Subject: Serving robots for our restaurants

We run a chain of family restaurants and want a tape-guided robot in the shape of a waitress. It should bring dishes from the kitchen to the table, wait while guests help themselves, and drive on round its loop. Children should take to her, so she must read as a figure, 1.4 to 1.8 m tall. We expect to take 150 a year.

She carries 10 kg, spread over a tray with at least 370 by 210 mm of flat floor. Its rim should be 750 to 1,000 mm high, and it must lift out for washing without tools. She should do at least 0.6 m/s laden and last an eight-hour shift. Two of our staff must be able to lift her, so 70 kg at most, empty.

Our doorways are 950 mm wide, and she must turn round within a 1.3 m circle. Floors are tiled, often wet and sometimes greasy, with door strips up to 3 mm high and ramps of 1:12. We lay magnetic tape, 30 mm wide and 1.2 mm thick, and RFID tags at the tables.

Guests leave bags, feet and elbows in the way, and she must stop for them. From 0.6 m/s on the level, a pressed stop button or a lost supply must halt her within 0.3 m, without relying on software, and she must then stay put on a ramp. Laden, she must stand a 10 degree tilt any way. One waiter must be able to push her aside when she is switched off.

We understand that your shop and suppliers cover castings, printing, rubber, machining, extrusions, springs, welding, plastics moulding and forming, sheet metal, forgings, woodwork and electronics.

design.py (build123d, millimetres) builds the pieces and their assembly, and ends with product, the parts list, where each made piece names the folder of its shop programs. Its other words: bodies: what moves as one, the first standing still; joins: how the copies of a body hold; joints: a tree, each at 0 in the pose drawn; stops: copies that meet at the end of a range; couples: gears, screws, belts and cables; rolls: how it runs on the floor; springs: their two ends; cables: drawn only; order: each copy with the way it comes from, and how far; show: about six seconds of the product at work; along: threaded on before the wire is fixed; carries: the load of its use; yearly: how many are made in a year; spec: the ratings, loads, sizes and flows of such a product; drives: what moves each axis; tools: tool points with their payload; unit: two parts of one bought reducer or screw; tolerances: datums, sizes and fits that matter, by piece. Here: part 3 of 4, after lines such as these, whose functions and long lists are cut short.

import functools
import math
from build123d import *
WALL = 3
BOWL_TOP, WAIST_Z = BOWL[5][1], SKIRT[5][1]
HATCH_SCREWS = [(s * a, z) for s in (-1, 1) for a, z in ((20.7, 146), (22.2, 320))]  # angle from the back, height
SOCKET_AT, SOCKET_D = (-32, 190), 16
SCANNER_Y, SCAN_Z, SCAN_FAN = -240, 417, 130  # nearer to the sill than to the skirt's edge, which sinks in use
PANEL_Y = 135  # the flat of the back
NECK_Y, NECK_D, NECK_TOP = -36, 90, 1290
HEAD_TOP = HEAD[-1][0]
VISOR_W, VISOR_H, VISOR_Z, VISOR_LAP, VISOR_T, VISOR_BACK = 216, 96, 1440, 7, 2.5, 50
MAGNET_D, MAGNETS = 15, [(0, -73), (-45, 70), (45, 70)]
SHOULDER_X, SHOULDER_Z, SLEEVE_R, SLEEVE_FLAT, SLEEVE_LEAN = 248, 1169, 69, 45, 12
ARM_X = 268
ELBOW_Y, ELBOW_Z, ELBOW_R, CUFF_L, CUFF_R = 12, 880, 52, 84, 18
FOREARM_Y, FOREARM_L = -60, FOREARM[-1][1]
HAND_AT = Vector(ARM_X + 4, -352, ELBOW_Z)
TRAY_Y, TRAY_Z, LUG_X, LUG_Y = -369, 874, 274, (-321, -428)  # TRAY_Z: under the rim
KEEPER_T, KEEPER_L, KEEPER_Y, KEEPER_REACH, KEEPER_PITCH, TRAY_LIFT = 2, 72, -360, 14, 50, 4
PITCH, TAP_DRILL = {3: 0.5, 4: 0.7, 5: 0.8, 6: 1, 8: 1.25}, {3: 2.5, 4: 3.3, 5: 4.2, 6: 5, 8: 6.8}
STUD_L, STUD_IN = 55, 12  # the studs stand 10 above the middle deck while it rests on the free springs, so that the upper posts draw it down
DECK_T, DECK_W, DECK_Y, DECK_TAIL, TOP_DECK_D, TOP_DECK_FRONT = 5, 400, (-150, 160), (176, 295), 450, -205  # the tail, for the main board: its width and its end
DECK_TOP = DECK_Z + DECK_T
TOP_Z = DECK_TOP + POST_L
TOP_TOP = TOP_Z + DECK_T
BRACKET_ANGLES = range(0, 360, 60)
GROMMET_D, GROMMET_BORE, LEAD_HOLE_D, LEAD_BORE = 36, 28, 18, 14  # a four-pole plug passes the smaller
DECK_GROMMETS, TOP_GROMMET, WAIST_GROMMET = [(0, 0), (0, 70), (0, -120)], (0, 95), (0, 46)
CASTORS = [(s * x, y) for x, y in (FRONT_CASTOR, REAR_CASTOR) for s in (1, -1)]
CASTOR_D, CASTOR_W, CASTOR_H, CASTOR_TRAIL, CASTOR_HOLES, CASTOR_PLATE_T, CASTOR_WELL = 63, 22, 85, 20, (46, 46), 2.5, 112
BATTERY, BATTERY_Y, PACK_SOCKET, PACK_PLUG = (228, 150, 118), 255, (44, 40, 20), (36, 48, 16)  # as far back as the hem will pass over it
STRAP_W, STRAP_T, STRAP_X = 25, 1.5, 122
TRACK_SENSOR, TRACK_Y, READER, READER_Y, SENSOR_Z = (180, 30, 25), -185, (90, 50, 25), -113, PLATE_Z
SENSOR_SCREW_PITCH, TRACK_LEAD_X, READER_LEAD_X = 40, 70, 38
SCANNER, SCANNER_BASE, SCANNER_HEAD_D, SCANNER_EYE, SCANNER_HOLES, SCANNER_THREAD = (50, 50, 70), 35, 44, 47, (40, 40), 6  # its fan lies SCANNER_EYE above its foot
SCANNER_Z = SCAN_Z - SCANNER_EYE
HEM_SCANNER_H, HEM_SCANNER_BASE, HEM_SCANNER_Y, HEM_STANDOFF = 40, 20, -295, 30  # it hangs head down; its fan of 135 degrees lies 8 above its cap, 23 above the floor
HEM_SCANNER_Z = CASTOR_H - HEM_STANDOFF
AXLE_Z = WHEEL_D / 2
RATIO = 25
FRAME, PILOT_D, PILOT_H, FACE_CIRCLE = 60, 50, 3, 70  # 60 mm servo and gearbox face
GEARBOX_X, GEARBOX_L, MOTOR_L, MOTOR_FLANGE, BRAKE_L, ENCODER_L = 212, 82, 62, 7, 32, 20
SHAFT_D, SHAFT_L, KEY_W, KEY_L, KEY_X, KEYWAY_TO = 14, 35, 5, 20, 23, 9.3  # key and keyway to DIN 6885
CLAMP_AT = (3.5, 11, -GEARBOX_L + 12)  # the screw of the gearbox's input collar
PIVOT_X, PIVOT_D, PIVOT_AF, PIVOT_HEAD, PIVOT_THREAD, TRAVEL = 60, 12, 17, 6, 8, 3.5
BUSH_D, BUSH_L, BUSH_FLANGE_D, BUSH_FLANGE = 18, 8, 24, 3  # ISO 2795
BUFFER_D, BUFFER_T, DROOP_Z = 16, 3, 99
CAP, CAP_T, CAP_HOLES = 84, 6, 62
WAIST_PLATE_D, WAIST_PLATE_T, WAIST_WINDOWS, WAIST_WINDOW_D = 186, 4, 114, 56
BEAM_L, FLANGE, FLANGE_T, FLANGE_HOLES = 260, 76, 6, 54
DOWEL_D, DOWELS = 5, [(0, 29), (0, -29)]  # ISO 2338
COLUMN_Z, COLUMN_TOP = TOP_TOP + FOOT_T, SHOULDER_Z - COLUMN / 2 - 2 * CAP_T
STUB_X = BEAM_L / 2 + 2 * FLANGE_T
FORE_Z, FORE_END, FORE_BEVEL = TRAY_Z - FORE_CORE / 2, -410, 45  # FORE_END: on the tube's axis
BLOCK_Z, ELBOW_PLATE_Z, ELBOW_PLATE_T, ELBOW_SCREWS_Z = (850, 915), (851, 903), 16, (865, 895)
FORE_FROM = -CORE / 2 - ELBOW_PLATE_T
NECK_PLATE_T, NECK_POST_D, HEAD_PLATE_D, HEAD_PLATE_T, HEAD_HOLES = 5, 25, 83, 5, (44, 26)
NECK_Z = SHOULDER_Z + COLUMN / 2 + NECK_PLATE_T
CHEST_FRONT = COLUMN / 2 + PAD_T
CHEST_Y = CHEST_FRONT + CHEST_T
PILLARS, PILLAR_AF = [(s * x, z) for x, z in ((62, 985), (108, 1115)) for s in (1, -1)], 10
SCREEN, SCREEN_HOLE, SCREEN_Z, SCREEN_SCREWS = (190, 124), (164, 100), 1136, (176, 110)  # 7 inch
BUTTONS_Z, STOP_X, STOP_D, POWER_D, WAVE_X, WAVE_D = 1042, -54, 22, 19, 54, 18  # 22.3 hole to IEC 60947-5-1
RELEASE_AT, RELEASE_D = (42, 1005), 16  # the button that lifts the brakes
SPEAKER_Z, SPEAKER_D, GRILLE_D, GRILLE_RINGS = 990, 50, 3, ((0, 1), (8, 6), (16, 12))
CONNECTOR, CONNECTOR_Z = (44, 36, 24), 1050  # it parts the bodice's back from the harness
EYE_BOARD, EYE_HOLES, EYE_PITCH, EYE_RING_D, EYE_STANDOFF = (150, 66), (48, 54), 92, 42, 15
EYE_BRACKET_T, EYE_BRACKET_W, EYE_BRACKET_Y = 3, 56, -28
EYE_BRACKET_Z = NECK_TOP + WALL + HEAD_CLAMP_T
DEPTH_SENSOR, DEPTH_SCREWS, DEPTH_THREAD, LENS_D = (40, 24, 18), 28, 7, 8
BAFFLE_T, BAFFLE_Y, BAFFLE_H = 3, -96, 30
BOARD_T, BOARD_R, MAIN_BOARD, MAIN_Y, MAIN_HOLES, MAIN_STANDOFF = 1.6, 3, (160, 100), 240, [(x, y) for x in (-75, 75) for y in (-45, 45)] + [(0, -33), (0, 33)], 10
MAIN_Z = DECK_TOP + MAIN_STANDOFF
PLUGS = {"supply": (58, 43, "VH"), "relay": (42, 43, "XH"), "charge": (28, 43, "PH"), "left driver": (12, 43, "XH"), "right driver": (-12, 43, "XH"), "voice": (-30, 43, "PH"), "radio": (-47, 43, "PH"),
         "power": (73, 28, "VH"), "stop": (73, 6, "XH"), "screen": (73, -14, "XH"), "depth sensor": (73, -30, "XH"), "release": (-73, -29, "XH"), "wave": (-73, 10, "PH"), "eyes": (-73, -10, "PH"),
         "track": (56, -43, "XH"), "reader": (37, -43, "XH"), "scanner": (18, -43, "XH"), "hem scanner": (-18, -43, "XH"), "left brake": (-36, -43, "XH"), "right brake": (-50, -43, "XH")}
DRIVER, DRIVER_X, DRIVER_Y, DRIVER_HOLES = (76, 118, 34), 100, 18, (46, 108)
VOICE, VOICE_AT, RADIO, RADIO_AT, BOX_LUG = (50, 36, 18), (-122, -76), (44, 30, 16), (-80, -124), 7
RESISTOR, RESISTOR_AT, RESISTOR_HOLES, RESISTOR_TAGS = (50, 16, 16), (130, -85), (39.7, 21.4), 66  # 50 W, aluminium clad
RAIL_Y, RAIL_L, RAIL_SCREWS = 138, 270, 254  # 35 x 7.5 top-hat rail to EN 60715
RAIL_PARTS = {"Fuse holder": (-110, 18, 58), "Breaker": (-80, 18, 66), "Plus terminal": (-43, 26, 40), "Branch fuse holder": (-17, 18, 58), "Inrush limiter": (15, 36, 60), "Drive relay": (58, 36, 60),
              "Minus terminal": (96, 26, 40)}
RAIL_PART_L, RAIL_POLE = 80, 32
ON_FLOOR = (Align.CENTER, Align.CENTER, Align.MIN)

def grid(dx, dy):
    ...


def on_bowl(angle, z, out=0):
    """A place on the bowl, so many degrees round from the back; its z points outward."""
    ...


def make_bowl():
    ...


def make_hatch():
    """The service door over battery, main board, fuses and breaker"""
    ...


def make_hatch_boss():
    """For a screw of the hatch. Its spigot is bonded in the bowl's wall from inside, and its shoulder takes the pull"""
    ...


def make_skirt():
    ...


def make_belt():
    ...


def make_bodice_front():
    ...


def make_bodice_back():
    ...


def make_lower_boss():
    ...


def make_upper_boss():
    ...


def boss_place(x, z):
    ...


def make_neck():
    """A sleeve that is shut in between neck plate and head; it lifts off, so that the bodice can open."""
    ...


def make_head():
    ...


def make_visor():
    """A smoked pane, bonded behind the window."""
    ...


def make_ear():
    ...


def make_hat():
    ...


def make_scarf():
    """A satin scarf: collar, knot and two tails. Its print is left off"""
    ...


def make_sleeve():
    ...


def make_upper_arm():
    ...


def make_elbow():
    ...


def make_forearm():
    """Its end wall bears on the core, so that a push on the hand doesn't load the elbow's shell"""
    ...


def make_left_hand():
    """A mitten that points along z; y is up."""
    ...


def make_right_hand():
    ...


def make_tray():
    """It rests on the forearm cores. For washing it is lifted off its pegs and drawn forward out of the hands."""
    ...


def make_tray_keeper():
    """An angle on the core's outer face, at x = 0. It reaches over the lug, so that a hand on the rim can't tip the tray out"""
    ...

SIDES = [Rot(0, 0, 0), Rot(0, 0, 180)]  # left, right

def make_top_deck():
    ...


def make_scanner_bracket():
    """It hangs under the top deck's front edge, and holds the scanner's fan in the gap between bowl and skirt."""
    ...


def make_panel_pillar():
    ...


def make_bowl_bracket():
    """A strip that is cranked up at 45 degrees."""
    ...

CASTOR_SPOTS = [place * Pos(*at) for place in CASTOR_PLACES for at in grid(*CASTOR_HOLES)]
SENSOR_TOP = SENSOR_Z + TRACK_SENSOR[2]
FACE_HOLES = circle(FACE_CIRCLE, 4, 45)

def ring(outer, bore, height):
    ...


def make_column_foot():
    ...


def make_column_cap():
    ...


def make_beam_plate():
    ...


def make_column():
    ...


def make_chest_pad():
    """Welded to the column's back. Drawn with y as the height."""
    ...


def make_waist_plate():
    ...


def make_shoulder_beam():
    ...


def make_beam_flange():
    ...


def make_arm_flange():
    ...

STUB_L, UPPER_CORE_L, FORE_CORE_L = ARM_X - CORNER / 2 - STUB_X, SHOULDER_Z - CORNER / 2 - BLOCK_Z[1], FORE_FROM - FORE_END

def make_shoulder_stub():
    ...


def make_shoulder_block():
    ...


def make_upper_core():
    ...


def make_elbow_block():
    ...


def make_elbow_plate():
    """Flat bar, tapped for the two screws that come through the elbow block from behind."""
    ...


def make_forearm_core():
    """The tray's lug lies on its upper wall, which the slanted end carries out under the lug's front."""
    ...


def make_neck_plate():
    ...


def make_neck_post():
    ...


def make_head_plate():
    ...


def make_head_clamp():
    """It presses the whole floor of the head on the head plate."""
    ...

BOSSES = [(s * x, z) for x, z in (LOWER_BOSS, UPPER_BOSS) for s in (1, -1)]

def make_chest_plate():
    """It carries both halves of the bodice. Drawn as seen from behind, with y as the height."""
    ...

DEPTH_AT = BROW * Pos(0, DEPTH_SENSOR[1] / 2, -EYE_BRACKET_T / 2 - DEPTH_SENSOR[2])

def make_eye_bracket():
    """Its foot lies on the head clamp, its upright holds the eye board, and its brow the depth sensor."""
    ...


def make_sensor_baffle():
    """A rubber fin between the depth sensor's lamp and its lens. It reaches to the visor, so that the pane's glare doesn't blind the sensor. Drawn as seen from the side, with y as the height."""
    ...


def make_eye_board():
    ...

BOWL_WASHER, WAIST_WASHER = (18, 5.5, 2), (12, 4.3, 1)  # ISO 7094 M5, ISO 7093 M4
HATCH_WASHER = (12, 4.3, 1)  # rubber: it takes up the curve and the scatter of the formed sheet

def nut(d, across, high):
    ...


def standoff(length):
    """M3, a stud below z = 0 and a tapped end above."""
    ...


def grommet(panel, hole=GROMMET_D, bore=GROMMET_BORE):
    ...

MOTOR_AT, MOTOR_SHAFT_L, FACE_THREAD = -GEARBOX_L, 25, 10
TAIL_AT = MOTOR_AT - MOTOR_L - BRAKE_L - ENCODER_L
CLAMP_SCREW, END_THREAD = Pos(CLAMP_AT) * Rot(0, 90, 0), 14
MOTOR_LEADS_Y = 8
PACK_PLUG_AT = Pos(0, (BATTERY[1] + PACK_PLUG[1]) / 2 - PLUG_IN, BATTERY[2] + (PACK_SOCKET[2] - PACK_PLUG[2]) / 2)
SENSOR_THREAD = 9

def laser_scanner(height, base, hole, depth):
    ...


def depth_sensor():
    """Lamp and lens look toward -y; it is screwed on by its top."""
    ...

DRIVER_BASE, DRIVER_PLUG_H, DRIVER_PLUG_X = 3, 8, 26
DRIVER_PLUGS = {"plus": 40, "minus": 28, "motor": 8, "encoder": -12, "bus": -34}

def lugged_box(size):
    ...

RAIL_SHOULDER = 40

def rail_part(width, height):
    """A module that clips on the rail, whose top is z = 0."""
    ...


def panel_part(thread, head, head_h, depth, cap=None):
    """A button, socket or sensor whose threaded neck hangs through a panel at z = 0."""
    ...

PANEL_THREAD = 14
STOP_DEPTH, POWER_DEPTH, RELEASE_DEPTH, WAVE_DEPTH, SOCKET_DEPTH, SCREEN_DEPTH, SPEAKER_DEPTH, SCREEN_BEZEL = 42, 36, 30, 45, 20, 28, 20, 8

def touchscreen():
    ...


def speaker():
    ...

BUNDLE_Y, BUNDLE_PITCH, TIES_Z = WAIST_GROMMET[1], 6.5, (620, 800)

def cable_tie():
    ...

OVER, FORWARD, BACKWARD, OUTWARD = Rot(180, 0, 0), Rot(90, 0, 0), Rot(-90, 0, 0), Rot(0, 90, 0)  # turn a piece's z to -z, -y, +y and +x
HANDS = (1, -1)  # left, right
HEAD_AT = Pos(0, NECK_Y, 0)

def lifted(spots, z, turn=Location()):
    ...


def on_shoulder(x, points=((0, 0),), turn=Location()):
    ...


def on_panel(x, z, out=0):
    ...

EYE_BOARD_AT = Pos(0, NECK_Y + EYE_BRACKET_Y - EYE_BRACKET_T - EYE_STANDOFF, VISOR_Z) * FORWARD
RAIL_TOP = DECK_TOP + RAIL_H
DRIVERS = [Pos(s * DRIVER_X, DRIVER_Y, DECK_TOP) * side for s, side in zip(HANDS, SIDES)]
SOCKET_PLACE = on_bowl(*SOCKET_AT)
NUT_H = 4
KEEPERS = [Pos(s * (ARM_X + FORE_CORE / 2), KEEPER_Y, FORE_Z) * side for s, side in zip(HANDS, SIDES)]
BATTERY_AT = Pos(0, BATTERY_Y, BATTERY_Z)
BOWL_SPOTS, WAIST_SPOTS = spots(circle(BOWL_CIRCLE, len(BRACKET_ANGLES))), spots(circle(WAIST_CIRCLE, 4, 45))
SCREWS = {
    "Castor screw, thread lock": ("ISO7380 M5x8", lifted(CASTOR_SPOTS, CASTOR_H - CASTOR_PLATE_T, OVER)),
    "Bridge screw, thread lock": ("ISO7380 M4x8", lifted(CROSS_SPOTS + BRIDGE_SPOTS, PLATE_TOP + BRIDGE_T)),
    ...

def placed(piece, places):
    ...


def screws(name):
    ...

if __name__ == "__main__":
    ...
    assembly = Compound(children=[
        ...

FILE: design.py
        Pos(RAIL_PARTS["Breaker"][0], RAIL_Y, RAIL_TOP) * rail_part(*RAIL_PARTS["Breaker"][1:]),  # Breaker-1
        Pos(RAIL_PARTS["Plus terminal"][0], RAIL_Y, RAIL_TOP) * rail_part(*RAIL_PARTS["Plus terminal"][1:]),  # Plus terminal-1
        Pos(RAIL_PARTS["Branch fuse holder"][0], RAIL_Y, RAIL_TOP) * rail_part(*RAIL_PARTS["Branch fuse holder"][1:]),  # Branch fuse holder-1
        Pos(RAIL_PARTS["Inrush limiter"][0], RAIL_Y, RAIL_TOP) * rail_part(*RAIL_PARTS["Inrush limiter"][1:]),  # Inrush limiter-1
        Pos(RAIL_PARTS["Drive relay"][0], RAIL_Y, RAIL_TOP) * rail_part(*RAIL_PARTS["Drive relay"][1:]),  # Drive relay-1
        Pos(RAIL_PARTS["Minus terminal"][0], RAIL_Y, RAIL_TOP) * rail_part(*RAIL_PARTS["Minus terminal"][1:]),  # Minus terminal-1
        Pos(0, 0, TOP_Z) * make_top_deck(),  # Top deck-1
        Location() * make_scanner_bracket(),  # Scanner bracket-1
        Pos(0, SCANNER_Y, SCANNER_Z) * laser_scanner(SCANNER[2], SCANNER_BASE, 3, SCANNER_THREAD),  # Laser scanner-1
        *screws("Scanner screw"),  # Scanner screw
        *screws("Hanger screw, thread lock"),  # Hanger screw, thread lock
        *screws("Upper post screw, thread lock"),  # Upper post screw, thread lock
        *placed(make_bowl_bracket(), [Pos(0, 0, TOP_TOP) * Rot(0, 0, a) for a in BRACKET_ANGLES]),  # Bowl bracket
        *screws("Bracket screw, thread lock"),  # Bracket screw, thread lock
        Pos(0, 0, TOP_TOP) * make_column_foot(),  # Column foot-1
        Pos(0, 0, COLUMN_Z) * make_column(),  # Column-1
        Pos(0, 0, WAIST_Z - WALL - WAIST_PLATE_T) * make_waist_plate(),  # Waist plate-1
        Pos(0, 0, COLUMN_TOP) * make_column_cap(),  # Column cap-1
        Pos(0, CHEST_FRONT, 0) * FORWARD * make_chest_pad(),  # Chest pad-1
        Pos(*WAIST_GROMMET, WAIST_Z - WALL - WAIST_PLATE_T) * grommet(WAIST_PLATE_T),  # Waist grommet-1
        *placed(cable_tie(), [Pos(0, 0, z) for z in TIES_Z]),  # Cable tie
        *screws("Foot screw, thread lock"),  # Foot screw, thread lock
        Location() * make_bowl(),  # Bowl-1
        *placed(ring(*BOWL_WASHER), lifted(BOWL_SPOTS, BOWL_TOP)),  # Bowl washer
        *screws("Bowl screw, patch lock"),  # Bowl screw, patch lock
        SOCKET_PLACE * panel_part(SOCKET_D, 20, 2, SOCKET_DEPTH, (16, 4)),  # Charge socket-1
        SOCKET_PLACE * Pos(0, 0, -WALL - 0.12) * OVER * nut(SOCKET_D, 19, NUT_H),  # Socket nut-1
        *placed(make_hatch_boss(), [on_bowl(*at, -WALL - 0.1) * OVER for at in HATCH_SCREWS]),  # Hatch boss
        Location() * make_hatch(),  # Hatch-1
        *placed(ring(*HATCH_WASHER), [on_bowl(*at, WALL) for at in HATCH_SCREWS]),  # Hatch washer
        *screws("Hatch screw"),  # Hatch screw
        Location() * make_skirt(),  # Skirt-1
        Pos(0, 0, WAIST_Z) * make_belt(),  # Belt-1
        *placed(ring(*WAIST_WASHER), lifted(WAIST_SPOTS, WAIST_Z + WALL)),  # Waist washer
        *screws("Waist screw, patch lock"),  # Waist screw, patch lock
        Pos(0, 0, COLUMN_TOP + CAP_T) * make_beam_plate(),  # Beam plate-1
        Pos(-BEAM_L / 2, 0, SHOULDER_Z) * OUTWARD * make_shoulder_beam(),  # Shoulder beam-1
        *placed(make_beam_flange(), on_shoulder(BEAM_L / 2)),  # Beam flange
        Pos(0, NECK_Y, NECK_Z - NECK_PLATE_T) * make_neck_plate(),  # Neck plate-1
        Pos(0, NECK_Y, NECK_Z) * make_neck_post(),  # Neck post-1
        Pos(0, NECK_Y, NECK_TOP - HEAD_PLATE_T) * make_head_plate(),  # Head plate-1
        *placed(grommet(NECK_PLATE_T, LEAD_HOLE_D, LEAD_BORE), [Pos(0, NECK_Y, z) for z in (NECK_Z - NECK_PLATE_T, NECK_TOP - HEAD_PLATE_T)]),  # Neck grommet
        *screws("Beam screw, thread lock"),  # Beam screw, thread lock
        *placed(make_arm_flange(), on_shoulder(BEAM_L / 2 + FLANGE_T)),  # Arm flange
        *placed(make_shoulder_stub(), on_shoulder(STUB_X)),  # Shoulder stub
        *placed(make_shoulder_block(), on_shoulder(STUB_X + STUB_L)),  # Shoulder block
        *placed(make_upper_core(), [side * Pos(ARM_X, 0, BLOCK_Z[1]) for side in SIDES]),  # Upper core
        *placed(make_elbow_block(), [side * Pos(ARM_X, 0, BLOCK_Z[0]) for side in SIDES]),  # Elbow block
        *placed(Cylinder(DOWEL_D / 2, 2 * FLANGE_T, align=ON_FLOOR), on_shoulder(BEAM_L / 2, DOWELS)),  # Shoulder dowel
        *screws("Shoulder screw, thread lock"),  # Shoulder screw, thread lock
        *placed(make_sleeve(), [side * Pos(SHOULDER_X, 0, SHOULDER_Z) for side in SIDES]),  # Sleeve
        *placed(make_upper_arm(), [side * Pos(ARM_X, 0, 0) for side in SIDES]),  # Upper arm
        *placed(make_elbow(), [Pos(s * ARM_X, ELBOW_Y, ELBOW_Z) * FORWARD for s in HANDS]),  # Elbow
        *placed(make_elbow_plate(), [Pos(s * ARM_X, FORE_FROM + ELBOW_PLATE_T / 2, ELBOW_PLATE_Z[0]) for s in HANDS]),  # Elbow plate
        *placed(make_forearm_core(), [Pos(s * ARM_X, FORE_FROM, FORE_Z) * FORWARD for s in HANDS]),  # Forearm core
        *screws("Elbow screw, thread lock"),  # Elbow screw, thread lock
        *placed(make_forearm(), [Pos(s * ARM_X, FOREARM_Y, ELBOW_Z) * FORWARD for s in HANDS]),  # Forearm
        *screws("Peg screw, thread lock"),  # Peg screw, thread lock
        *placed(make_tray_keeper(), KEEPERS),  # Tray keeper
        *screws("Keeper screw, thread lock"),  # Keeper screw, thread lock
        Pos(HAND_AT) * FORWARD * make_left_hand(),  # Left hand-1
        Pos(-HAND_AT.X, HAND_AT.Y, HAND_AT.Z) * FORWARD * make_right_hand(),  # Right hand-1
        Pos(0, TRAY_Y, TRAY_Z) * make_tray(),  # Tray-1
        Pos(0, CHEST_Y, 0) * FORWARD * make_chest_plate(),  # Chest plate-1
        Pos(0, CHEST_Y, CONNECTOR_Z) * BACKWARD * lugged_box(CONNECTOR),  # Panel connector-1
        *screws("Connector screw"),  # Connector screw
        *placed(make_panel_pillar(), [Pos(x, CHEST_Y, z) * BACKWARD for x, z in PILLARS]),  # Panel pillar
        *screws("Pillar screw, thread lock"),  # Pillar screw, thread lock
        *screws("Chest screw, thread lock"),  # Chest screw, thread lock
        Location() * make_bodice_front(),  # Bodice front-1
        *placed(make_lower_boss(), [boss_place(*at) for at in BOSSES[:2]]),  # Lower boss
        *placed(make_upper_boss(), [boss_place(*at) for at in BOSSES[2:]]),  # Upper boss
        *screws("Boss screw"),  # Boss screw
        Location() * make_bodice_back(),  # Bodice back-1
        on_panel(0, SCREEN_Z) * touchscreen(),  # Touchscreen-1
        *screws("Screen screw"),  # Screen screw
        on_panel(STOP_X, BUTTONS_Z) * panel_part(STOP_D, 29, 14, STOP_DEPTH, (40, 12)),  # Stop button-1
        on_panel(STOP_X, BUTTONS_Z, -WALL) * OVER * nut(STOP_D, 27, NUT_H),  # Stop nut-1
        on_panel(0, BUTTONS_Z) * panel_part(POWER_D, 22, 2, POWER_DEPTH, (15, 1.5)),  # Power switch-1
        on_panel(0, BUTTONS_Z, -WALL) * OVER * nut(POWER_D, 22, NUT_H),  # Switch nut-1
        on_panel(*RELEASE_AT) * panel_part(RELEASE_D, 18, 2, RELEASE_DEPTH, (12, 1.5)),  # Brake release button-1
        on_panel(*RELEASE_AT, -WALL) * OVER * nut(RELEASE_D, 19, NUT_H),  # Release nut-1
        on_panel(WAVE_X, BUTTONS_Z) * panel_part(WAVE_D, 22, 2, WAVE_DEPTH, (14, 1)),  # Photoelectric sensor-1
        on_panel(WAVE_X, BUTTONS_Z, -WALL) * OVER * nut(WAVE_D, 24, NUT_H),  # Sensor nut-1
        on_panel(0, SPEAKER_Z, -WALL) * speaker(),  # Speaker-1
        *screws("Back screw, patch lock"),  # Back screw, patch lock
        Pos(0, NECK_Y, NECK_Z) * make_neck(),  # Neck-1
        HEAD_AT * make_head(),  # Head-1
        HEAD_AT * make_visor(),  # Visor-1
        *placed(make_ear(), [HEAD_AT * side for side in SIDES]),  # Ear
        Pos(0, NECK_Y, NECK_TOP + WALL) * make_head_clamp(),  # Head clamp-1
        Pos(0, NECK_Y, EYE_BRACKET_Z) * make_eye_bracket(),  # Eye bracket-1

        Pos(0, NECK_Y + EYE_BRACKET_Y, VISOR_Z) * FORWARD * grommet(EYE_BRACKET_T, LEAD_HOLE_D, LEAD_BORE),  # Eye grommet-1
        *placed(standoff(EYE_STANDOFF), [EYE_BOARD_AT * Pos(*at, -EYE_STANDOFF) for at in grid(*EYE_HOLES)]),  # Eye standoff
        EYE_BOARD_AT * make_eye_board(),  # Eye board-1
        *screws("Eye board screw"),  # Eye board screw
        HEAD_AT * DEPTH_AT * depth_sensor(),  # Depth sensor-1
        HEAD_AT * Plane.YZ.offset(-BAFFLE_T / 2).location * make_sensor_baffle(),  # Sensor baffle-1
        *screws("Depth sensor screw"),  # Depth sensor screw
        *screws("Head screw, patch lock"),  # Head screw, patch lock
        HEAD_AT * make_hat(),  # Hat-1
        *placed(Cylinder(MAGNET_D / 2, WALL, align=ON_FLOOR), [HEAD_AT * Pos(*at, z) for z in (HEAD_TOP - WALL, HEAD_TOP) for at in MAGNETS]),  # Magnet
        Location() * make_scarf(),  # Scarf-1
    ])


# ---------------------------------------------------------------- wiring
def cable(d, colour, *corners, start="frame"):
    """A cable through its corners, each rounded to three and a half diameters."""
    points = [Vector(p) for p in corners]
    ways = [(b - a).normalized() for a, b in zip(points, points[1:])]
    through = [(points[0], ways[0])]
    for corner, come, go in zip(points[1:], ways, ways[1:]):
        reach = 3.5 * d * math.tan(math.radians(come.get_angle(go)) / 2)
        through += [(corner - come * reach, come), (corner + go * reach, go)]
    through.append((points[-1], ways[-1]))
    return {"d": d, "finish": f"{colour} rubber", "through": [[start if k == 0 else "frame", [round(v, 2) for v in p], [round(v, 3) for v in way]] for k, (p, way) in enumerate(through)]}


def over(a, b, level):
    """Up from a, across at that height, and down or on up to b."""
    return [a, (a[0], a[1], level), (b[0], b[1], level), b]


def plug(name, shift=0):
    x, y, _ = PLUGS[name]
    return (x + shift, MAIN_Y + y, MAIN_Z + BOARD_T)


def pole(name, row, shift=0):
    """A terminal of a module on the rail; row -1 is the front."""
    return (RAIL_PARTS[name][0] + shift, RAIL_Y + row * RAIL_POLE, RAIL_TOP + RAIL_SHOULDER - 4)


def driver_plug(k, name):
    return tuple((DRIVERS[k] * Pos(-DRIVER_PLUG_X, DRIVER_PLUGS[name] * HANDS[k], DRIVER[2] + DRIVER_PLUG_H)).position)


def through_deck(way, grommet, shift, end, below, above):
    """From the end of a way under the middle deck, up through a grommet, and over to a terminal."""
    x, y = DECK_GROMMETS[grommet][0] + shift[0], DECK_GROMMETS[grommet][1] + shift[1]
    return [*way, (way[-1][0], way[-1][1], below), (x, y, below), (x, y, above), (end[0], end[1], above), end]


def in_lane(lane, z):
    return (lane[0] * BUNDLE_PITCH, BUNDLE_Y + lane[1] * BUNDLE_PITCH / 2, z)


def up_column(start, level, lane, *top):
    """From the middle deck through the top deck and the waist, in its lane of the bundle, to the panel connector or along a way of its own."""
    x, y, _ = in_lane(lane, 0)
    y += TOP_GROMMET[1] - BUNDLE_Y
    end = [in_lane(lane, WAIST_Z + 25), *top] if top else [in_lane(lane, CONNECTOR_Z - CONNECTOR[1] / 2)]
    return [start, (start[0], start[1], level), (x, y, level), (x, y, TOP_TOP + 40), in_lane(lane, TOP_TOP + 150), *end]


def panel_leads(d, colour, start, level, lane, loop, x, z, depth, y):
    """Up the column to the connector, and from there in a loop (side, top, bottom) to a part of the bodice's back, which thus comes 200 away before it is unplugged."""
    (side, top, bottom), lane_y = loop, in_lane(lane, 0)[1]
    return [cable(d, colour, *up_column(start, level, lane)),
            cable(d, colour, in_lane(lane, CONNECTOR_Z + CONNECTOR[1] / 2), in_lane(lane, top), (side, lane_y, top), (side, lane_y, bottom), (x, y, bottom), (x, y, z), (x, PANEL_Y - depth, z))]


def from_battery(s):
    """From the battery's plug round the pack, with slack to pull it."""
    x, y, z = (BATTERY_AT * PACK_PLUG_AT * Pos(8 * s, PACK_PLUG[1] / 2, PACK_PLUG[2] / 2)).position
    back, side = y + 25 + 3 * s, 1 - STRAP_X - 3 * s
    return [(x, y, z), (x, back, z), (side, back, z), (side, DECK_GROMMETS[1][1] + 30 - 8 * s, z)]


def to_head(shift, lane, *top):
    """From its lane above the waist round the column, and up through the neck post."""
    x, y, z = 48 + shift, in_lane(lane, 0)[1], WAIST_Z + 45
    return [(x, y, z), (x, -62, z), (shift, -62, 1060), (shift, -62, COLUMN_TOP + 10), (shift, NECK_Y, NECK_Z - 16), *top]


def from_socket(shift, end, level):
    a, b = ((SOCKET_PLACE * Pos(shift, 0, -depth)).position for depth in (SOCKET_DEPTH, SOCKET_DEPTH + 90))
    return [a, b, (b.X, b.Y, level), (end[0], end[1], level), end]


def motor_lead(k, d, colour, side, level, end):
    x, y = HANDS[k] * (GEARBOX_X + TAIL_AT + 7), side * MOTOR_LEADS_Y
    lane = (HANDS[k] * 6, side * 6)
    return cable(d, colour, (x, y, AXLE_Z + FRAME / 2 + 4), (x, y, 125), (1.6 * x, 3 * y, 160), (*lane, 195), (*lane, level), (*end[:2], level), end, start=f"{NAMES[k]} swing")


NAMES = ("left", "right")
SCANNER_LEAD = [(x, SCANNER_Y, SCANNER_Z + 20) for x in (SCANNER[0] / 2, SCANNER[0])] + [(*plug("scanner")[:2], SCANNER_Z + 20), plug("scanner")]
VOICE_TOP, RADIO_TOP = DECK_TOP + VOICE[2], DECK_TOP + RADIO[2]
RESISTOR_ENDS = [(RESISTOR_AT[0] + s * RESISTOR_TAGS / 2, RESISTOR_AT[1], DECK_TOP + RESISTOR[2] / 2 + 1) for s in (-1, 1)]
HEM_LEAD = [(0, HEM_SCANNER_Y + SCANNER[1] / 2 + y, HEM_SCANNER_Z + z) for y, z in ((0, -9), (18, -9), (38, 11), (70, 11))]
EYE_LEAD = to_head(-3, (1, -1), (-3, NECK_Y, VISOR_Z), (-3, EYE_BOARD_AT.position.Y, VISOR_Z))
DEPTH_PLUG = (HEAD_AT * DEPTH_AT * Pos(DEPTH_SENSOR[0] / 2, 6, DEPTH_SENSOR[2] - 5)).position
DEPTH_LEAD = to_head(3, (0, 3), (3, NECK_Y, EYE_BRACKET_Z + 30), (44, NECK_Y, EYE_BRACKET_Z + 90), (44, NECK_Y, DEPTH_PLUG.Z), (44, DEPTH_PLUG.Y, DEPTH_PLUG.Z), DEPTH_PLUG)
# Rails
#   24 V main: battery (25.6 V, 24 Ah, 30 A), its plug, 20 A fuse, 16 A breaker, plus and minus terminals; 2.5 mm2.
#   24 V branch: plus terminal, 5 A fuse; 0.75 mm2. It takes the charge socket (29.2 V, 3 A), and feeds the logic.
#   The green lead ties the chassis to minus, at a screw of the rail.
#   24 V drive: plus terminal, inrush limiter, drive relay (30 A), both servo drivers (5 A each; 15 A peak, though the tyres slip at 5); 2.5 mm2. The limiter charges the drivers' capacitors with 30 A at most.
#   24 V logic: the branch, the main board's 2 A fuse, power switch (0.5 mm2); 1.3 A. It feeds the screen, both scanners, depth sensor, track sensor, tag reader, the relay's coil, the drivers' control side and the brakes; 0.25 mm2.
#   24 V release: the branch, the main board's 1 A fuse, release button, both brakes; 0.25 mm2. It passes by the power switch, the stop button and the controller.
#   5 V, 2 A: the main board's converter. It feeds the controller, eyes, voice player; 0.2 mm2.
# Loads and inputs
#   Each motor: its servo driver, by the orange lead (three phases); its Hall sensors and encoder, by the grey lead. Each brake (0.17 A): the main board's brake output, by the brown lead.
#   Drivers, track sensor, tag reader: the main board's first RS-485 line; the drivers' leads have a fifth core, the enable. Screen, both scanners, depth sensor: its second.
#   Stop button: two normally closed contacts. One is in series with the relay's coil, the other with both drivers' enable and the brake output, and either alone stops the drives.
#   The controller reads both, and the relay's linked auxiliary contact; it won't start if they disagree.
# Stopping
#   When the relay drops, its break contact lays the drivers' supply across the brake resistor, which the motors feed through the drivers' diodes: 1.3 m/s2 at most, from 0.8 m/s. The rear castors would lift at 2.3.
#   A store of 9.9 mF across the brakes' coils keeps them lifted for 0.7 s or more, by when the robot is under 0.2 m/s. Neither resistor nor store needs a supply or the controller,
#   so the stop button, the power switch, a blown fuse and a battery cut-out all stop the laden robot alike: in 0.23 m from 0.6 m/s, and it then stays put on a ramp.
#   While the release button is held, the robot can be pushed, switched off or with the stop button latched. The controller parks it with a tenth of the charge left for this; a charger in the socket serves as well.
#   It runs forward only, round a loop of tape. Over the skirt's whole width the hem scanner watches for feet and what lies on the floor, the upper scanner at knee height, and the depth sensor before and above the tray.
#   Each of these stops it at 1 m/s2, and so does a push against what none of them saw: over 3 A in a motor for 0.3 s. The tyres slip at 5.
CABLES = [
    cable(4, "red", *through_deck(from_battery(-1), 1, (-4, 5), pole("Fuse holder", -1), 190, 284)),
    cable(4, "black", *through_deck(from_battery(1), 1, (4, -5), pole("Minus terminal", -1.15, 9), 190, 284)),
    cable(4, "red", *over(pole("Fuse holder", 1), pole("Breaker", 1), 280)),
    cable(4, "red", *over(pole("Breaker", -1), pole("Plus terminal", -1, -8), 280)),
    cable(4, "red", *over(pole("Plus terminal", 1.1), pole("Inrush limiter", 1.1, -10), 280)),
    cable(4, "red", *over(pole("Inrush limiter", 1.1, 10), pole("Drive relay", 1.1), 280)),
    cable(4, "red", *over(pole("Drive relay", -1), driver_plug(0, "plus"), 300)),
    cable(4, "red", *over(pole("Drive relay", -1, -12), driver_plug(1, "plus"), 300)),
    cable(4, "black", *over(pole("Minus terminal", -0.85, 3), driver_plug(0, "minus"), 308)),
    cable(4, "black", *over(pole("Minus terminal", -1, -9), driver_plug(1, "minus"), 308)),
    cable(2.5, "red", *over(pole("Drive relay", -1, 12), RESISTOR_ENDS[0], 320)),
    cable(2.5, "black", *over(pole("Minus terminal", -1, -3), RESISTOR_ENDS[1], 326)),
    cable(2.5, "red", *over(pole("Plus terminal", -1, 6), pole("Branch fuse holder", -1), 276)),
    cable(2.5, "red", *over(pole("Branch fuse holder", 0.85, 3), plug("supply", -2), 290)),
    cable(2.5, "black", *over(pole("Minus terminal", 1.15, -5), plug("supply", 2), 284)),
    cable(3, "grey", *over(pole("Drive relay", 0.85, -10), plug("relay"), 304)),
    cable(2.5, "red", *from_socket(-4, pole("Branch fuse holder", 0.85, -3), 334)),
    cable(2.5, "black", *from_socket(4, pole("Minus terminal", 0.85), 292)),
    cable(2.5, "green", *over(pole("Minus terminal", 1, 8), (RAIL_SCREWS / 2, RAIL_Y, DECK_TOP + 3.5), 276)),
    cable(2.5, "grey", *from_socket(0, plug("charge"), 312)),
    *[motor_lead(k, 5, colour, side, 284, driver_plug(k, name)) for k in (0, 1) for name, colour, side in (("motor", "orange", 1), ("encoder", "grey", -1))],
    *[motor_lead(k, 3, "brown", 0, 330, plug(f"{NAMES[k]} brake")) for k in (0, 1)],
    *[cable(4, "grey", *over(plug(f"{NAMES[k]} driver"), driver_plug(k, "bus"), 316)) for k in (0, 1)],
    cable(4, "grey", *through_deck([(TRACK_LEAD_X, TRACK_Y, SENSOR_TOP)], 2, (8, -3), plug("track"), 150, 324)),
    cable(4, "grey", *through_deck([(READER_LEAD_X, READER_Y, SENSOR_TOP)], 2, (3, 7), plug("reader"), 150, 324)),
    cable(4, "grey", *through_deck(HEM_LEAD, 2, (-7, -3), plug("hem scanner"), 170, 324)),
    cable(4, "grey", *SCANNER_LEAD),
    cable(4, "grey", *over(plug("voice"), (VOICE_AT[0] + 12, VOICE_AT[1], VOICE_TOP), 336)),
    cable(3, "grey", *over(plug("radio"), (*RADIO_AT, RADIO_TOP), 342)),
    *panel_leads(5, "black", plug("screen"), 350, (0, -1), (76, 1122, 1066), 40, SCREEN_Z - 20, SCREEN_DEPTH, 76),
    *panel_leads(4, "yellow", plug("stop"), 358, (-1, -1), (-92, 1104, 1004), STOP_X, BUTTONS_Z, STOP_DEPTH, 55),
    *panel_leads(6, "black", plug("power"), 366, (0, 1), (96, 1110, 998), 0, BUTTONS_Z, POWER_DEPTH, 66),
    *panel_leads(3, "brown", plug("release"), 388, (0, -3), (74, 1090, 975), *RELEASE_AT, RELEASE_DEPTH, 80),
    *panel_leads(4, "grey", plug("wave"), 380, (1, 1), (86, 1100, 1008), WAVE_X, BUTTONS_Z, WAVE_DEPTH, 55),
    *panel_leads(4, "white", (VOICE_AT[0] - 12, VOICE_AT[1], VOICE_TOP), 382, (-1, 1), (-99, 1104, 1020), -8, SPEAKER_Z, WALL + SPEAKER_DEPTH, 75),
    cable(4, "blue", *up_column(plug("eyes"), 340, (1, -1), *EYE_LEAD)),
    cable(4, "grey", *up_column(plug("depth sensor"), 373, (0, 3), *DEPTH_LEAD)),
]


# ---------------------------------------------------------------- the product
def copies(name, *numbers):
    return [f"{name}-{n}" for n in numbers]


def share(name, k, each):
    """The copies of a piece that belong to unit k, which has so many each."""
    return copies(name, *range(k * each + 1, (k + 1) * each + 1))


def put(names, way=None, travel=60, **more):
    names = [names] if isinstance(names, str) else names
    return {"put": names, **({"from": [round(v, 4) for v in way], "travel": travel} if way else {}), **more}


def drive_in(name, k=0, each=None, beyond=2):
    """The steps that turn a unit's screws in, each along its own axis."""
    catalogue, places = SCREWS[name]
    each, ways = each or len(places), {}
    for copy, place in zip(share(name, k, each), places[k * each:]):
        ways.setdefault(tuple(round(v, 4) + 0.0 for v in Plane(place).z_dir), []).append(copy)
    return [put(names, way, float(catalogue.split("x")[1]) + beyond) for way, names in ways.items()]


def aside(name, steps, way, travel):
    return [{"group": name, "steps": steps}, put("@" + name, way, travel)]


UP, DOWN, FRONT, BACK = (0, 0, 1), (0, 0, -1), (0, -1, 0), (0, 1, 0)


def castor(n):
    return put([f"Castor plate-{n}", f"Castor fork-{n}", f"Castor wheel-{n}"])


def past_wheel(n):
    """A rear castor's screws come in from the side, and then up; its wheel is swivelled away from the key."""
    ways = [2 * (spot.position - Vector(CASTORS[n - 1])) for spot in CASTOR_SPOTS[4 * (n - 1):]]
    return [put(name, path=[[0, 0, -12], [round(v, 2) for v in way]]) for name, way in zip(share("Castor screw, thread lock", n - 1, 4), ways)]


def castor_steps():
    """The front pair is screwed to the crossmember with the hem scanner, and each rear castor to its bridge."""
    front = [put("Crossmember-1"), *[step for n in (1, 2) for step in aside(f"castor {n}", [castor(n)], DOWN, 70)], *drive_in("Castor screw, thread lock", 0, 8, 70),
             put(share("Hem standoff", 0, 4), DOWN, 70), put("Hem scanner-1", DOWN, 70), *drive_in("Hem scanner screw, thread lock")]
    rear = [aside(f"castor {n}", [castor(n), put(f"Castor bridge-{n - 2}", UP, 70), *past_wheel(n)], UP, 80) for n in (3, 4)]
    return [*aside("crossmember", front, UP, 80), *rear[0], *rear[1], *drive_in("Bridge screw, thread lock")]


def drive_steps(k):
    n, out, inward = k + 1, (HANDS[k], 0, 0), (-HANDS[k], 0, 0)
    bushes, pins, across = share("Pivot bush", k, 2), share("Pivot pin", k, 2), [(0, s * HANDS[k], 0) for s in (1, -1)]
    support = [put(f"Pivot support-{n}"), *[put(bush, way, 14) for bush, way in zip(bushes, across[::-1])]]
    gearbox = [put([f"Gearbox case-{n}", f"Gearbox input-{n}", f"Gearbox output-{n}"]), put(f"Key-{n}", DOWN, 10)]
    wheel = [put(f"Rim-{n}"), put(f"Tyre-{n}", in_place="poured")]
    drive = [put(f"Swing bracket-{n}"), *aside(f"gearbox {n}", gearbox, inward, 40), *drive_in("Gearbox screw, thread lock", k, 4),
             put([f"Servo motor-{n}", f"Motor rotor-{n}"], inward, 90), *drive_in("Motor screw, thread lock", k, 4), *drive_in("Clamp screw", k, 1, 40),
             put(f"Hub-{n}", out), put(f"End washer-{n}", out, 20), *drive_in("End screw, thread lock", k, 1), *aside(f"wheel {n}", wheel, out, 50), *drive_in("Wheel screw, thread lock", k, 4)]
    return [*aside(f"support {n}", support, UP, 30), *drive_in("Support screw, thread lock", k, 4), *aside(f"drive {n}", drive, UP, 140),
            put(share("Pivot nut", k, 2), path=[[-HANDS[k] * 40, 0, 0], [0, 0, 100]]), *[put(pin, way, 30) for pin, way in zip(pins, across)],
            put(f"Wheel guard-{n}", UP, 130), *drive_in("Guard screw, thread lock", k, 4)]


def arm_steps(k):
    """The bare core is screwed to the beam from outside, and then takes its shells."""
    n, out = k + 1, (HANDS[k], 0, 0)
    upper = [put(f"Shoulder stub-{n}"), put(f"Arm flange-{n}", (-HANDS[k], 0, 0), 20), put(f"Shoulder block-{n}", out, 20), put(f"Upper core-{n}", DOWN, 40), put(f"Elbow block-{n}", DOWN, 20)]
    lower = [put(f"Forearm core-{n}"), put(f"Elbow plate-{n}", BACK, 20)]
    return [put(share("Shoulder dowel", k, 2), out, 20), *aside(f"upper core {n}", upper, out, 30), *drive_in("Shoulder screw, thread lock", k, 4, 150),
            put(f"Sleeve-{n}", out, 120), put(f"Upper arm-{n}", DOWN, 310), put(f"Elbow-{n}", DOWN, 100), *aside(f"forearm core {n}", lower, FRONT, 80), *drive_in("Elbow screw, thread lock", k, 2, 60),
            put(f"Forearm-{n}", FRONT, 370), *drive_in("Peg screw, thread lock", k, 2), put(f"Tray keeper-{n}", out, 30), *drive_in("Keeper screw, thread lock", k, 2), put(f"{NAMES[k].title()} hand-1", FRONT, 150)]


def from_within(name, place):
    """Up through a shell's hem, and out to its wall."""
    return put(name, path=[[round(-200 * v, 2) for v in Plane(place).z_dir], [0, 0, -320]])


# Service: the hatch gives the battery with its plug, the main board, the fuses and the breaker; the bodice's back the panel and the shoulder beam; the hat the eyes and the head.
# With the bottom plate on blocks, castors and drive wheels are changed from below, through their wells, and no shell comes off.
ORDER = [
    put("Bottom plate-1"), *drive_steps(0), *drive_steps(1),
    *aside("floor sensors", [put("Sensor carrier-1"), put(["Track sensor-1", "Tag reader-1"], DOWN), *drive_in("Sensor screw")], UP, 40), *drive_in("Carrier screw, thread lock"),
    *castor_steps(),
    put("Battery pan-1", UP), *drive_in("Pan screw, thread lock"), put("Battery mat-1", UP), put(["Battery-1", "Battery plug-1"], UP), put("Battery strap-1", in_place="threaded"),
    put(share("Post", 0, 4), UP), *drive_in("Lower post screw, thread lock"), put(share("Post stud", 0, 4), UP, 20),
    put(share("Spring", 0, 4), UP, 110),
    *aside("middle deck", [put("Middle deck-1"), put(share("Deck grommet", 0, 3), UP, 12), put(share("Spring rod", 0, 4), DOWN, 20), *drive_in("Rod screw, thread lock"), put(share("Buffer", 0, 4), DOWN, 50)], UP, 140),
    put(share("Post", 1, 4), UP, 45),
    *[put(names, DOWN, DROOP_Z + 10) for names in (share("Buffer", 1, 4), share("Droop washer", 0, 4), share("Droop nut", 0, 4))],
    put(share("Servo driver", 0, 2), UP), *drive_in("Driver screw"), put(share("Main standoff", 0, len(MAIN_HOLES)), UP, 10), put("Main board-1", UP), *drive_in("Main board screw"),
    put(["Voice player-1", "Radio receiver-1", "Brake resistor-1"], UP), *drive_in("Box screw"),
    *aside("rail", [put("Rail-1"), put([f"{name}-1" for name in RAIL_PARTS], UP, 20)], UP, 30), *drive_in("Rail screw"),
    *aside("upper frame", [
        *aside("column", [put("Column-1"), put("Waist plate-1", UP, 250), put("Column foot-1", DOWN, 20), put("Column cap-1", UP, 20), put("Chest pad-1", BACK, 40)], None, 0),
        put("Waist grommet-1", UP, 12), put("Top deck-1", DOWN, 30), *drive_in("Foot screw, thread lock"), put("Deck grommet-4", UP, 12),
        *aside("scanner", [put("Scanner bracket-1"), put("Laser scanner-1", UP), *drive_in("Scanner screw")], DOWN, 40), *drive_in("Hanger screw, thread lock")], UP, 30),
    *drive_in("Upper post screw, thread lock"), put(share("Bowl bracket", 0, len(BRACKET_ANGLES)), UP), *drive_in("Bracket screw, thread lock"), put(share("Cable tie", 0, len(TIES_Z)), in_place="tied"),
    *aside("bowl", [put("Bowl-1"), put("Charge socket-1", Plane(SOCKET_PLACE).z_dir, 30), from_within("Socket nut-1", SOCKET_PLACE),
                    *[from_within(name, on_bowl(*at)) for name, at in zip(share("Hatch boss", 0, 4), HATCH_SCREWS)]], UP, 1150),
    put(share("Bowl washer", 0, len(BRACKET_ANGLES)), UP, 10), *drive_in("Bowl screw, patch lock"),
    put("Hatch-1", BACK), put(share("Hatch washer", 0, 4), BACK, 10), *drive_in("Hatch screw"),
    put("Skirt-1", UP, 730),
    put("Belt-1", UP, 250), put(share("Waist washer", 0, 4), UP, 40), *drive_in("Waist screw, patch lock"),
    *aside("shoulders", [put("Shoulder beam-1"), put("Beam plate-1", DOWN, 20), put("Beam flange-1", (1, 0, 0), 20), put("Beam flange-2", (-1, 0, 0), 20), put("Neck plate-1", UP, 20),
                         put("Neck post-1", UP, 20), put("Head plate-1", UP, 20), put("Neck grommet-1", path=[[0, 0, -12], [0, -80, 0]]), put("Neck grommet-2", UP, 12),
                         *arm_steps(0), *arm_steps(1)], UP, 330), *drive_in("Beam screw, thread lock"),
    *aside("chest plate", [put("Chest plate-1"), put(share("Panel pillar", 0, 4), BACK, 20), *drive_in("Pillar screw, thread lock"), put("Panel connector-1", BACK, 20), *drive_in("Connector screw")], BACK, 40),
    *drive_in("Chest screw, thread lock"),
    *aside("bodice front", [put("Bodice front-1"), put(share("Lower boss", 0, 2) + share("Upper boss", 0, 2), BACK, 170)], FRONT, 200), *drive_in("Boss screw"),
    *aside("bodice back", [put("Bodice back-1"), put(["Touchscreen-1", "Stop button-1", "Power switch-1", "Brake release button-1", "Photoelectric sensor-1"], BACK), *drive_in("Screen screw"),
                           put(["Stop nut-1", "Switch nut-1", "Release nut-1", "Sensor nut-1", "Speaker-1"], FRONT, 140)], BACK, 200), *drive_in("Back screw, patch lock"),
    put("Neck-1", UP, 110),
    *aside("head", [put("Head-1"), put("Visor-1", path=[[0, 56, 0], [0, 0, 160]]), put("Ear-1", (1, 0, 0), 30), put("Ear-2", (-1, 0, 0), 30), put(share("Magnet", 0, 3), UP, 10)], UP, 30), put("Head clamp-1", UP, 250),
    {"group": "eyes", "steps": [put("Eye bracket-1"), put("Eye grommet-1", FRONT, 12), put(share("Eye standoff", 0, 4), FRONT, 10), put("Eye board-1", FRONT, 10), *drive_in("Eye board screw"),
                                put("Depth sensor-1", DOWN, 90), *drive_in("Depth sensor screw"), put("Sensor baffle-1", FRONT, 20)]},
    put("@eyes", path=[[0, 0, 25], [0, 44, 0], [0, 0, 110], [0, -22, 0], [0, 0, 120]]), *drive_in("Head screw, patch lock"),
    *aside("hat", [put("Hat-1"), put(share("Magnet", 1, 3), DOWN, 10)], UP, 30),
    put("Tray-1", path=[[0, 0, TRAY_LIFT - 0.5], [0, -220, 0]]), put("Scarf-1", in_place="tied"),
]

PINK, WHITE, GREY = "#ff0a6c paint", "white paint", "dark grey paint"
STEEL, ALUMINIUM, BENT_ALUMINIUM, BAR = "mild steel S235", "aluminium 6061-T6", "aluminium 5052-H32", "free-cutting steel 11SMnPb30"
MADE = [
    ("PA6", PINK, "Bowl", "Hat", "Sleeve", "Elbow"), ("PA6", WHITE, "Skirt", "Belt", "Head", "Upper arm", "Forearm", "Left hand", "Right hand"), ("PVC", WHITE, "Neck"),
    ("ABS", PINK, "Bodice front", "Bodice back", "Hatch"), ("ABS", "white plastic", "Lower boss", "Upper boss"), ("PA6", "white plastic", "Hatch boss"), ("PA12", WHITE, "Ear"), ("acrylic", "#0c0c0e plastic", "Visor"),
    ("stainless steel 304", "stainless steel", "Tray", "Tray keeper"), ("rubber NBR", "black rubber", "Tyre"), ("rubber NR", "black rubber", "Buffer", "Battery mat", "Sensor baffle"),
    ("spring steel", "blackened steel", "Spring"), ("FR4", "green plastic", "Main board", "Eye board"),
    (STEEL, GREY, "Bottom plate", "Column", "Column foot", "Column cap", "Chest pad", "Waist plate", "Beam plate", "Shoulder beam", "Beam flange", "Neck plate", "Neck post", "Head plate",
     "Arm flange", "Shoulder stub", "Shoulder block", "Upper core", "Elbow block", "Elbow plate", "Forearm core"),
    (STEEL, "zinc steel", "Crossmember", "Castor bridge", "Pivot support", "Swing bracket", "End washer"), (BAR, "zinc steel", "Post", "Spring rod", "Pivot pin"),
    ("steel C45", "blackened steel", "Hub"), (ALUMINIUM, "aluminium", "Rim", "Panel pillar"),
    (BENT_ALUMINIUM, "aluminium", "Middle deck", "Top deck", "Wheel guard", "Sensor carrier", "Battery pan", "Bowl bracket", "Chest plate", "Head clamp", "Eye bracket", "Scanner bracket"),
]


def thread(d, at, z0, z1, male=False, pitch=None):
    return {"male": male, "d": d, "pitch": pitch or PITCH[d], "from": [*at, z0], "to": [*at, z1]}


def unit(name, finish, grams, *threads, **more):
    return {"bought": name, "finish": finish, "grams": grams, **({"threads": list(threads)} if threads else {}), **more}


def panel_unit(name, finish, grams, d):
    return unit(name, finish, grams, thread(d, (0, 0), 0, -PANEL_THREAD, True, 1))


def panel_nut(d):
    return unit(f"panel nut M{d}x1", "nickel", 5, thread(d, (0, 0), 0, NUT_H, pitch=1))


def standoff_unit(length):
    return unit(f"brass standoff M3x{length}, male and female", "brass", round(length / 6), thread(3, (0, 0), 0, -DECK_T, True), thread(3, (0, 0), length, length - 7))


def floor_unit(name, grams, size):
    return unit(name, "black plastic", grams, *[thread(5, (s * SENSOR_SCREW_PITCH / 2, 0), size[2], size[2] - SENSOR_THREAD) for s in (1, -1)])


MOTOR = "brushless servo motor 24 V 100 W 3000 rpm 0.32 N m, 60 mm frame, with Hall sensors, 1000 line encoder and spring-applied brake 0.32 N m (4 W coil, which lets go under 7 V)"
GEARBOX = f"planetary gearbox {RATIO}:1, 60 mm frame, 40 N m, with clamping input and two output ball bearings for 500 N radial"
PACK = "lithium iron phosphate battery 24 V 24 Ah, with protection board, thermistor, and keyed socket and plug"
CASTOR = f"swivel castor {CASTOR_D} mm, ball race, polyurethane wheel, 40 kg"
BOUGHT = {
    **{name: {"bought": catalogue} for name, (catalogue, _) in SCREWS.items()},
    "Post stud": {"bought": f"ROD M8x{STUD_L}"}, "Droop washer": {"bought": "ISO7089 M8"}, "Droop nut": {"bought": "ISO7040 M8"}, "Pivot nut": {"bought": "ISO7040 M8"},
    "Shoulder dowel": {"bought": f"ISO2338 {DOWEL_D}x{2 * FLANGE_T}"}, "Magnet": {"bought": f"MAGNET {MAGNET_D}x{WALL}"},
    "Bowl washer": unit("large washer ISO 7094 M5", "zinc steel", 3.6), "Waist washer": unit("large washer ISO 7093 M4", "zinc steel", 0.8),
    "Hatch washer": unit("rubber washer EPDM 4.3x12x1", "black rubber", 0.1, material="rubber"),
    "Key": unit(f"parallel key DIN 6885 A 5x5x{KEY_L}", "steel", 4), "Pivot bush": unit(f"flanged bush {PIVOT_D}x{BUSH_D}x{BUSH_L}, oiled sintered bronze", "bronze", 11, material="sintered bronze"),
    "Servo motor": unit(MOTOR, "black paint", 1150), "Motor rotor": unit(MOTOR, "steel", 100),
    "Gearbox case": unit(GEARBOX, "aluminium", 800, *[thread(5, at, 0, -FACE_THREAD) for at in FACE_HOLES], *[thread(4, at, MOTOR_AT, MOTOR_AT + FACE_THREAD) for at in FACE_HOLES]),
    "Gearbox input": unit(GEARBOX, "steel", 130, {**thread(4, (0, 0), 0, 0), "from": [-0.5, *CLAMP_AT[1:]], "to": [-11, *CLAMP_AT[1:]]}),
    "Gearbox output": unit(GEARBOX, "steel", 105, thread(5, (0, 0), SHAFT_L, SHAFT_L - END_THREAD)),
    "Castor plate": unit(CASTOR, "zinc steel", 90), "Castor fork": unit(CASTOR, "zinc steel", 90), "Castor wheel": unit(CASTOR, "grey plastic", 70),
    "Battery": unit(PACK, "#24509a plastic", 5500), "Battery plug": unit(PACK, "red plastic", 30),
    "Battery strap": unit("webbing strap 25 mm with cam buckle", "black fabric", 45, material="fabric"),
    "Servo driver": unit("servo driver 24 V 10 A, 20 A peak, RS-485, with a separate control supply and an enable input", "black paint", 280),
    "Track sensor": floor_unit("magnetic track sensor, 16 points, 24 V 1 W, RS-485", 180, TRACK_SENSOR), "Tag reader": floor_unit("RFID tag reader 24 V 1 W, RS-485", 110, READER),
    "Hem scanner": unit("low laser scanner 24 V 2 W, 2 m, with its own zones, RS-485", "black plastic", 100),
    "Laser scanner": unit("laser scanner 24 V 3 W, 4 m, RS-485", "black plastic", 130, *[thread(3, at, 0, SCANNER_THREAD) for at in grid(*SCANNER_HOLES)]),
    "Depth sensor": unit("infrared time-of-flight depth sensor 24 V 2 W, 0.2 to 2.5 m, field 70 by 50 degrees, with its own zones, RS-485", "black plastic", 25,
                         *[thread(3, (s * DEPTH_SCREWS / 2, 0), DEPTH_SENSOR[2], DEPTH_SENSOR[2] - DEPTH_THREAD) for s in (1, -1)]),
    "Inrush limiter": unit("rail inrush current limiter 24 V DC, electronic, 30 A", "light grey plastic", 90),
    "Panel connector": unit("plug and socket, 20 poles, 5 A, keyed and latched", "black plastic", 25),
    "Voice player": unit("voice player module with amplifier 5 V 3 W", "black plastic", 35), "Radio receiver": unit("radio receiver module 433 MHz 5 V 0.1 W", "black plastic", 20),
    "Rail": unit(f"top-hat rail 35x7.5, {RAIL_L} long", "zinc steel", 70), "Fuse holder": unit("rail fuse holder with fuse 10x38, 20 A", "light grey plastic", 60),
    "Breaker": unit("circuit breaker DC 16 A, one pole", "white plastic", 110), "Drive relay": unit("rail relay 30 A, one changeover contact and a linked auxiliary break contact, coil 24 V 1 W", "light grey plastic", 120),
    "Branch fuse holder": unit("rail fuse holder with fuse 10x38, 5 A", "light grey plastic", 60), "Brake resistor": unit("aluminium-clad resistor 6.8 ohm 50 W", "brass", 30),
    "Plus terminal": unit("rail terminal block, 6 ways, 32 A", "red plastic", 40), "Minus terminal": unit("rail terminal block, 8 ways, 32 A, blue", "blue plastic", 40),
    "Main standoff": standoff_unit(MAIN_STANDOFF), "Eye standoff": standoff_unit(EYE_STANDOFF), "Hem standoff": standoff_unit(HEM_STANDOFF),
    "Deck grommet": unit(f"rubber grommet {GROMMET_BORE}x{GROMMET_D}x{DECK_T}", "black rubber", 6, material="rubber"),
    "Waist grommet": unit(f"rubber grommet {GROMMET_BORE}x{GROMMET_D}x{WAIST_PLATE_T}", "black rubber", 6, material="rubber"),
    "Neck grommet": unit(f"rubber grommet {LEAD_BORE}x{LEAD_HOLE_D}x{NECK_PLATE_T}", "black rubber", 1, material="rubber"),
    "Eye grommet": unit(f"rubber grommet {LEAD_BORE}x{LEAD_HOLE_D}x{EYE_BRACKET_T}", "black rubber", 1, material="rubber"),
    "Cable tie": unit("cable tie 4.8x300", "black plastic", 2, flexible=True),
    "Charge socket": panel_unit("charge socket GX16, 3 female contacts, 7 A, with cap", "nickel", 15, SOCKET_D), "Socket nut": panel_nut(SOCKET_D),
    "Stop button": panel_unit("emergency stop button 22 mm, latching, two normally closed contacts", "red plastic", 60, STOP_D), "Stop nut": panel_nut(STOP_D),
    "Power switch": panel_unit("latching push switch 19 mm, 5 A, with lit ring", "stainless steel", 25, POWER_D), "Switch nut": panel_nut(POWER_D),
    "Brake release button": panel_unit("momentary push button 16 mm, 3 A", "stainless steel", 15, RELEASE_D), "Release nut": panel_nut(RELEASE_D),
    "Photoelectric sensor": panel_unit("diffuse photoelectric sensor M18, 5 V 0.1 W", "black plastic", 25, WAVE_D), "Sensor nut": panel_nut(WAVE_D),
    "Touchscreen": unit("touchscreen 7 inch 24 V 5 W, RS-485", "#15151a plastic", 480, *[thread(3, at, 0, SCREEN_BEZEL - 1) for at in grid(*SCREEN_SCREWS)]),
    "Speaker": unit("speaker 50 mm 4 ohm 3 W", "black plastic", 45), "Scarf": unit("satin neck scarf", "#e6b4dc fabric", 40, material="fabric"),
}


def swing_body(k):
    return [*[f"{name}-{k + 1}" for name in ("Swing bracket", "Gearbox case", "Servo motor")], *share("Pivot pin", k, 2),
            *share("Pivot nut", k, 2), *share("Gearbox screw, thread lock", k, 4), *share("Motor screw, thread lock", k, 4)]


def wheel_body(k):
    return [*[f"{name}-{k + 1}" for name in ("Hub", "Gearbox output", "Key", "End washer", "End screw, thread lock", "Rim", "Tyre")], *share("Wheel screw, thread lock", k, 4)]


def chain(how, *names):
    return [[a, b, how] for a, b in zip(names, names[1:])]


def side_joins(k):
    n, hand = k + 1, f"{NAMES[k].title()} hand-1"
    return [*[[bush, f"Pivot support-{n}", "press"] for bush in share("Pivot bush", k, 2)], *[[dowel, f"Beam flange-{n}", "press"] for dowel in share("Shoulder dowel", k, 2)],
            [f"Key-{n}", f"Gearbox output-{n}", "press"], [f"Motor rotor-{n}", f"Gearbox input-{n}", "clamp"], [f"Tyre-{n}", f"Rim-{n}", "overmould"],
            ["Tray-1", f"Forearm core-{n}", "rests"], [f"Beam flange-{n}", "Shoulder beam-1", "weld"], [f"Ear-{n}", "Head-1", "glue"],
            *chain("weld", f"Arm flange-{n}", f"Shoulder stub-{n}", f"Shoulder block-{n}", f"Upper core-{n}", f"Elbow block-{n}"), [f"Elbow plate-{n}", f"Forearm core-{n}", "weld"],
            *chain("glue", f"Sleeve-{n}", f"Upper arm-{n}", f"Elbow-{n}", f"Forearm-{n}", hand), [f"Upper arm-{n}", f"Upper core-{n}", "glue"], [f"Forearm-{n}", f"Forearm core-{n}", "glue"],
            [f"Lower boss-{n}", "Bodice front-1", "glue"], [f"Upper boss-{n}", "Bodice front-1", "glue"]]


WHEEL_TORQUE, WHEEL_PEAK, WHEEL_SPEED, PAYLOAD = 7, 20, 3000 * 6 / RATIO, 10
WHEELS = [f"{side} wheel" for side in NAMES]
SUSPENSIONS = [f"{side} suspension" for side in NAMES]
SWIVELS = [f"castor {n} swivel" for n in range(1, 5)]
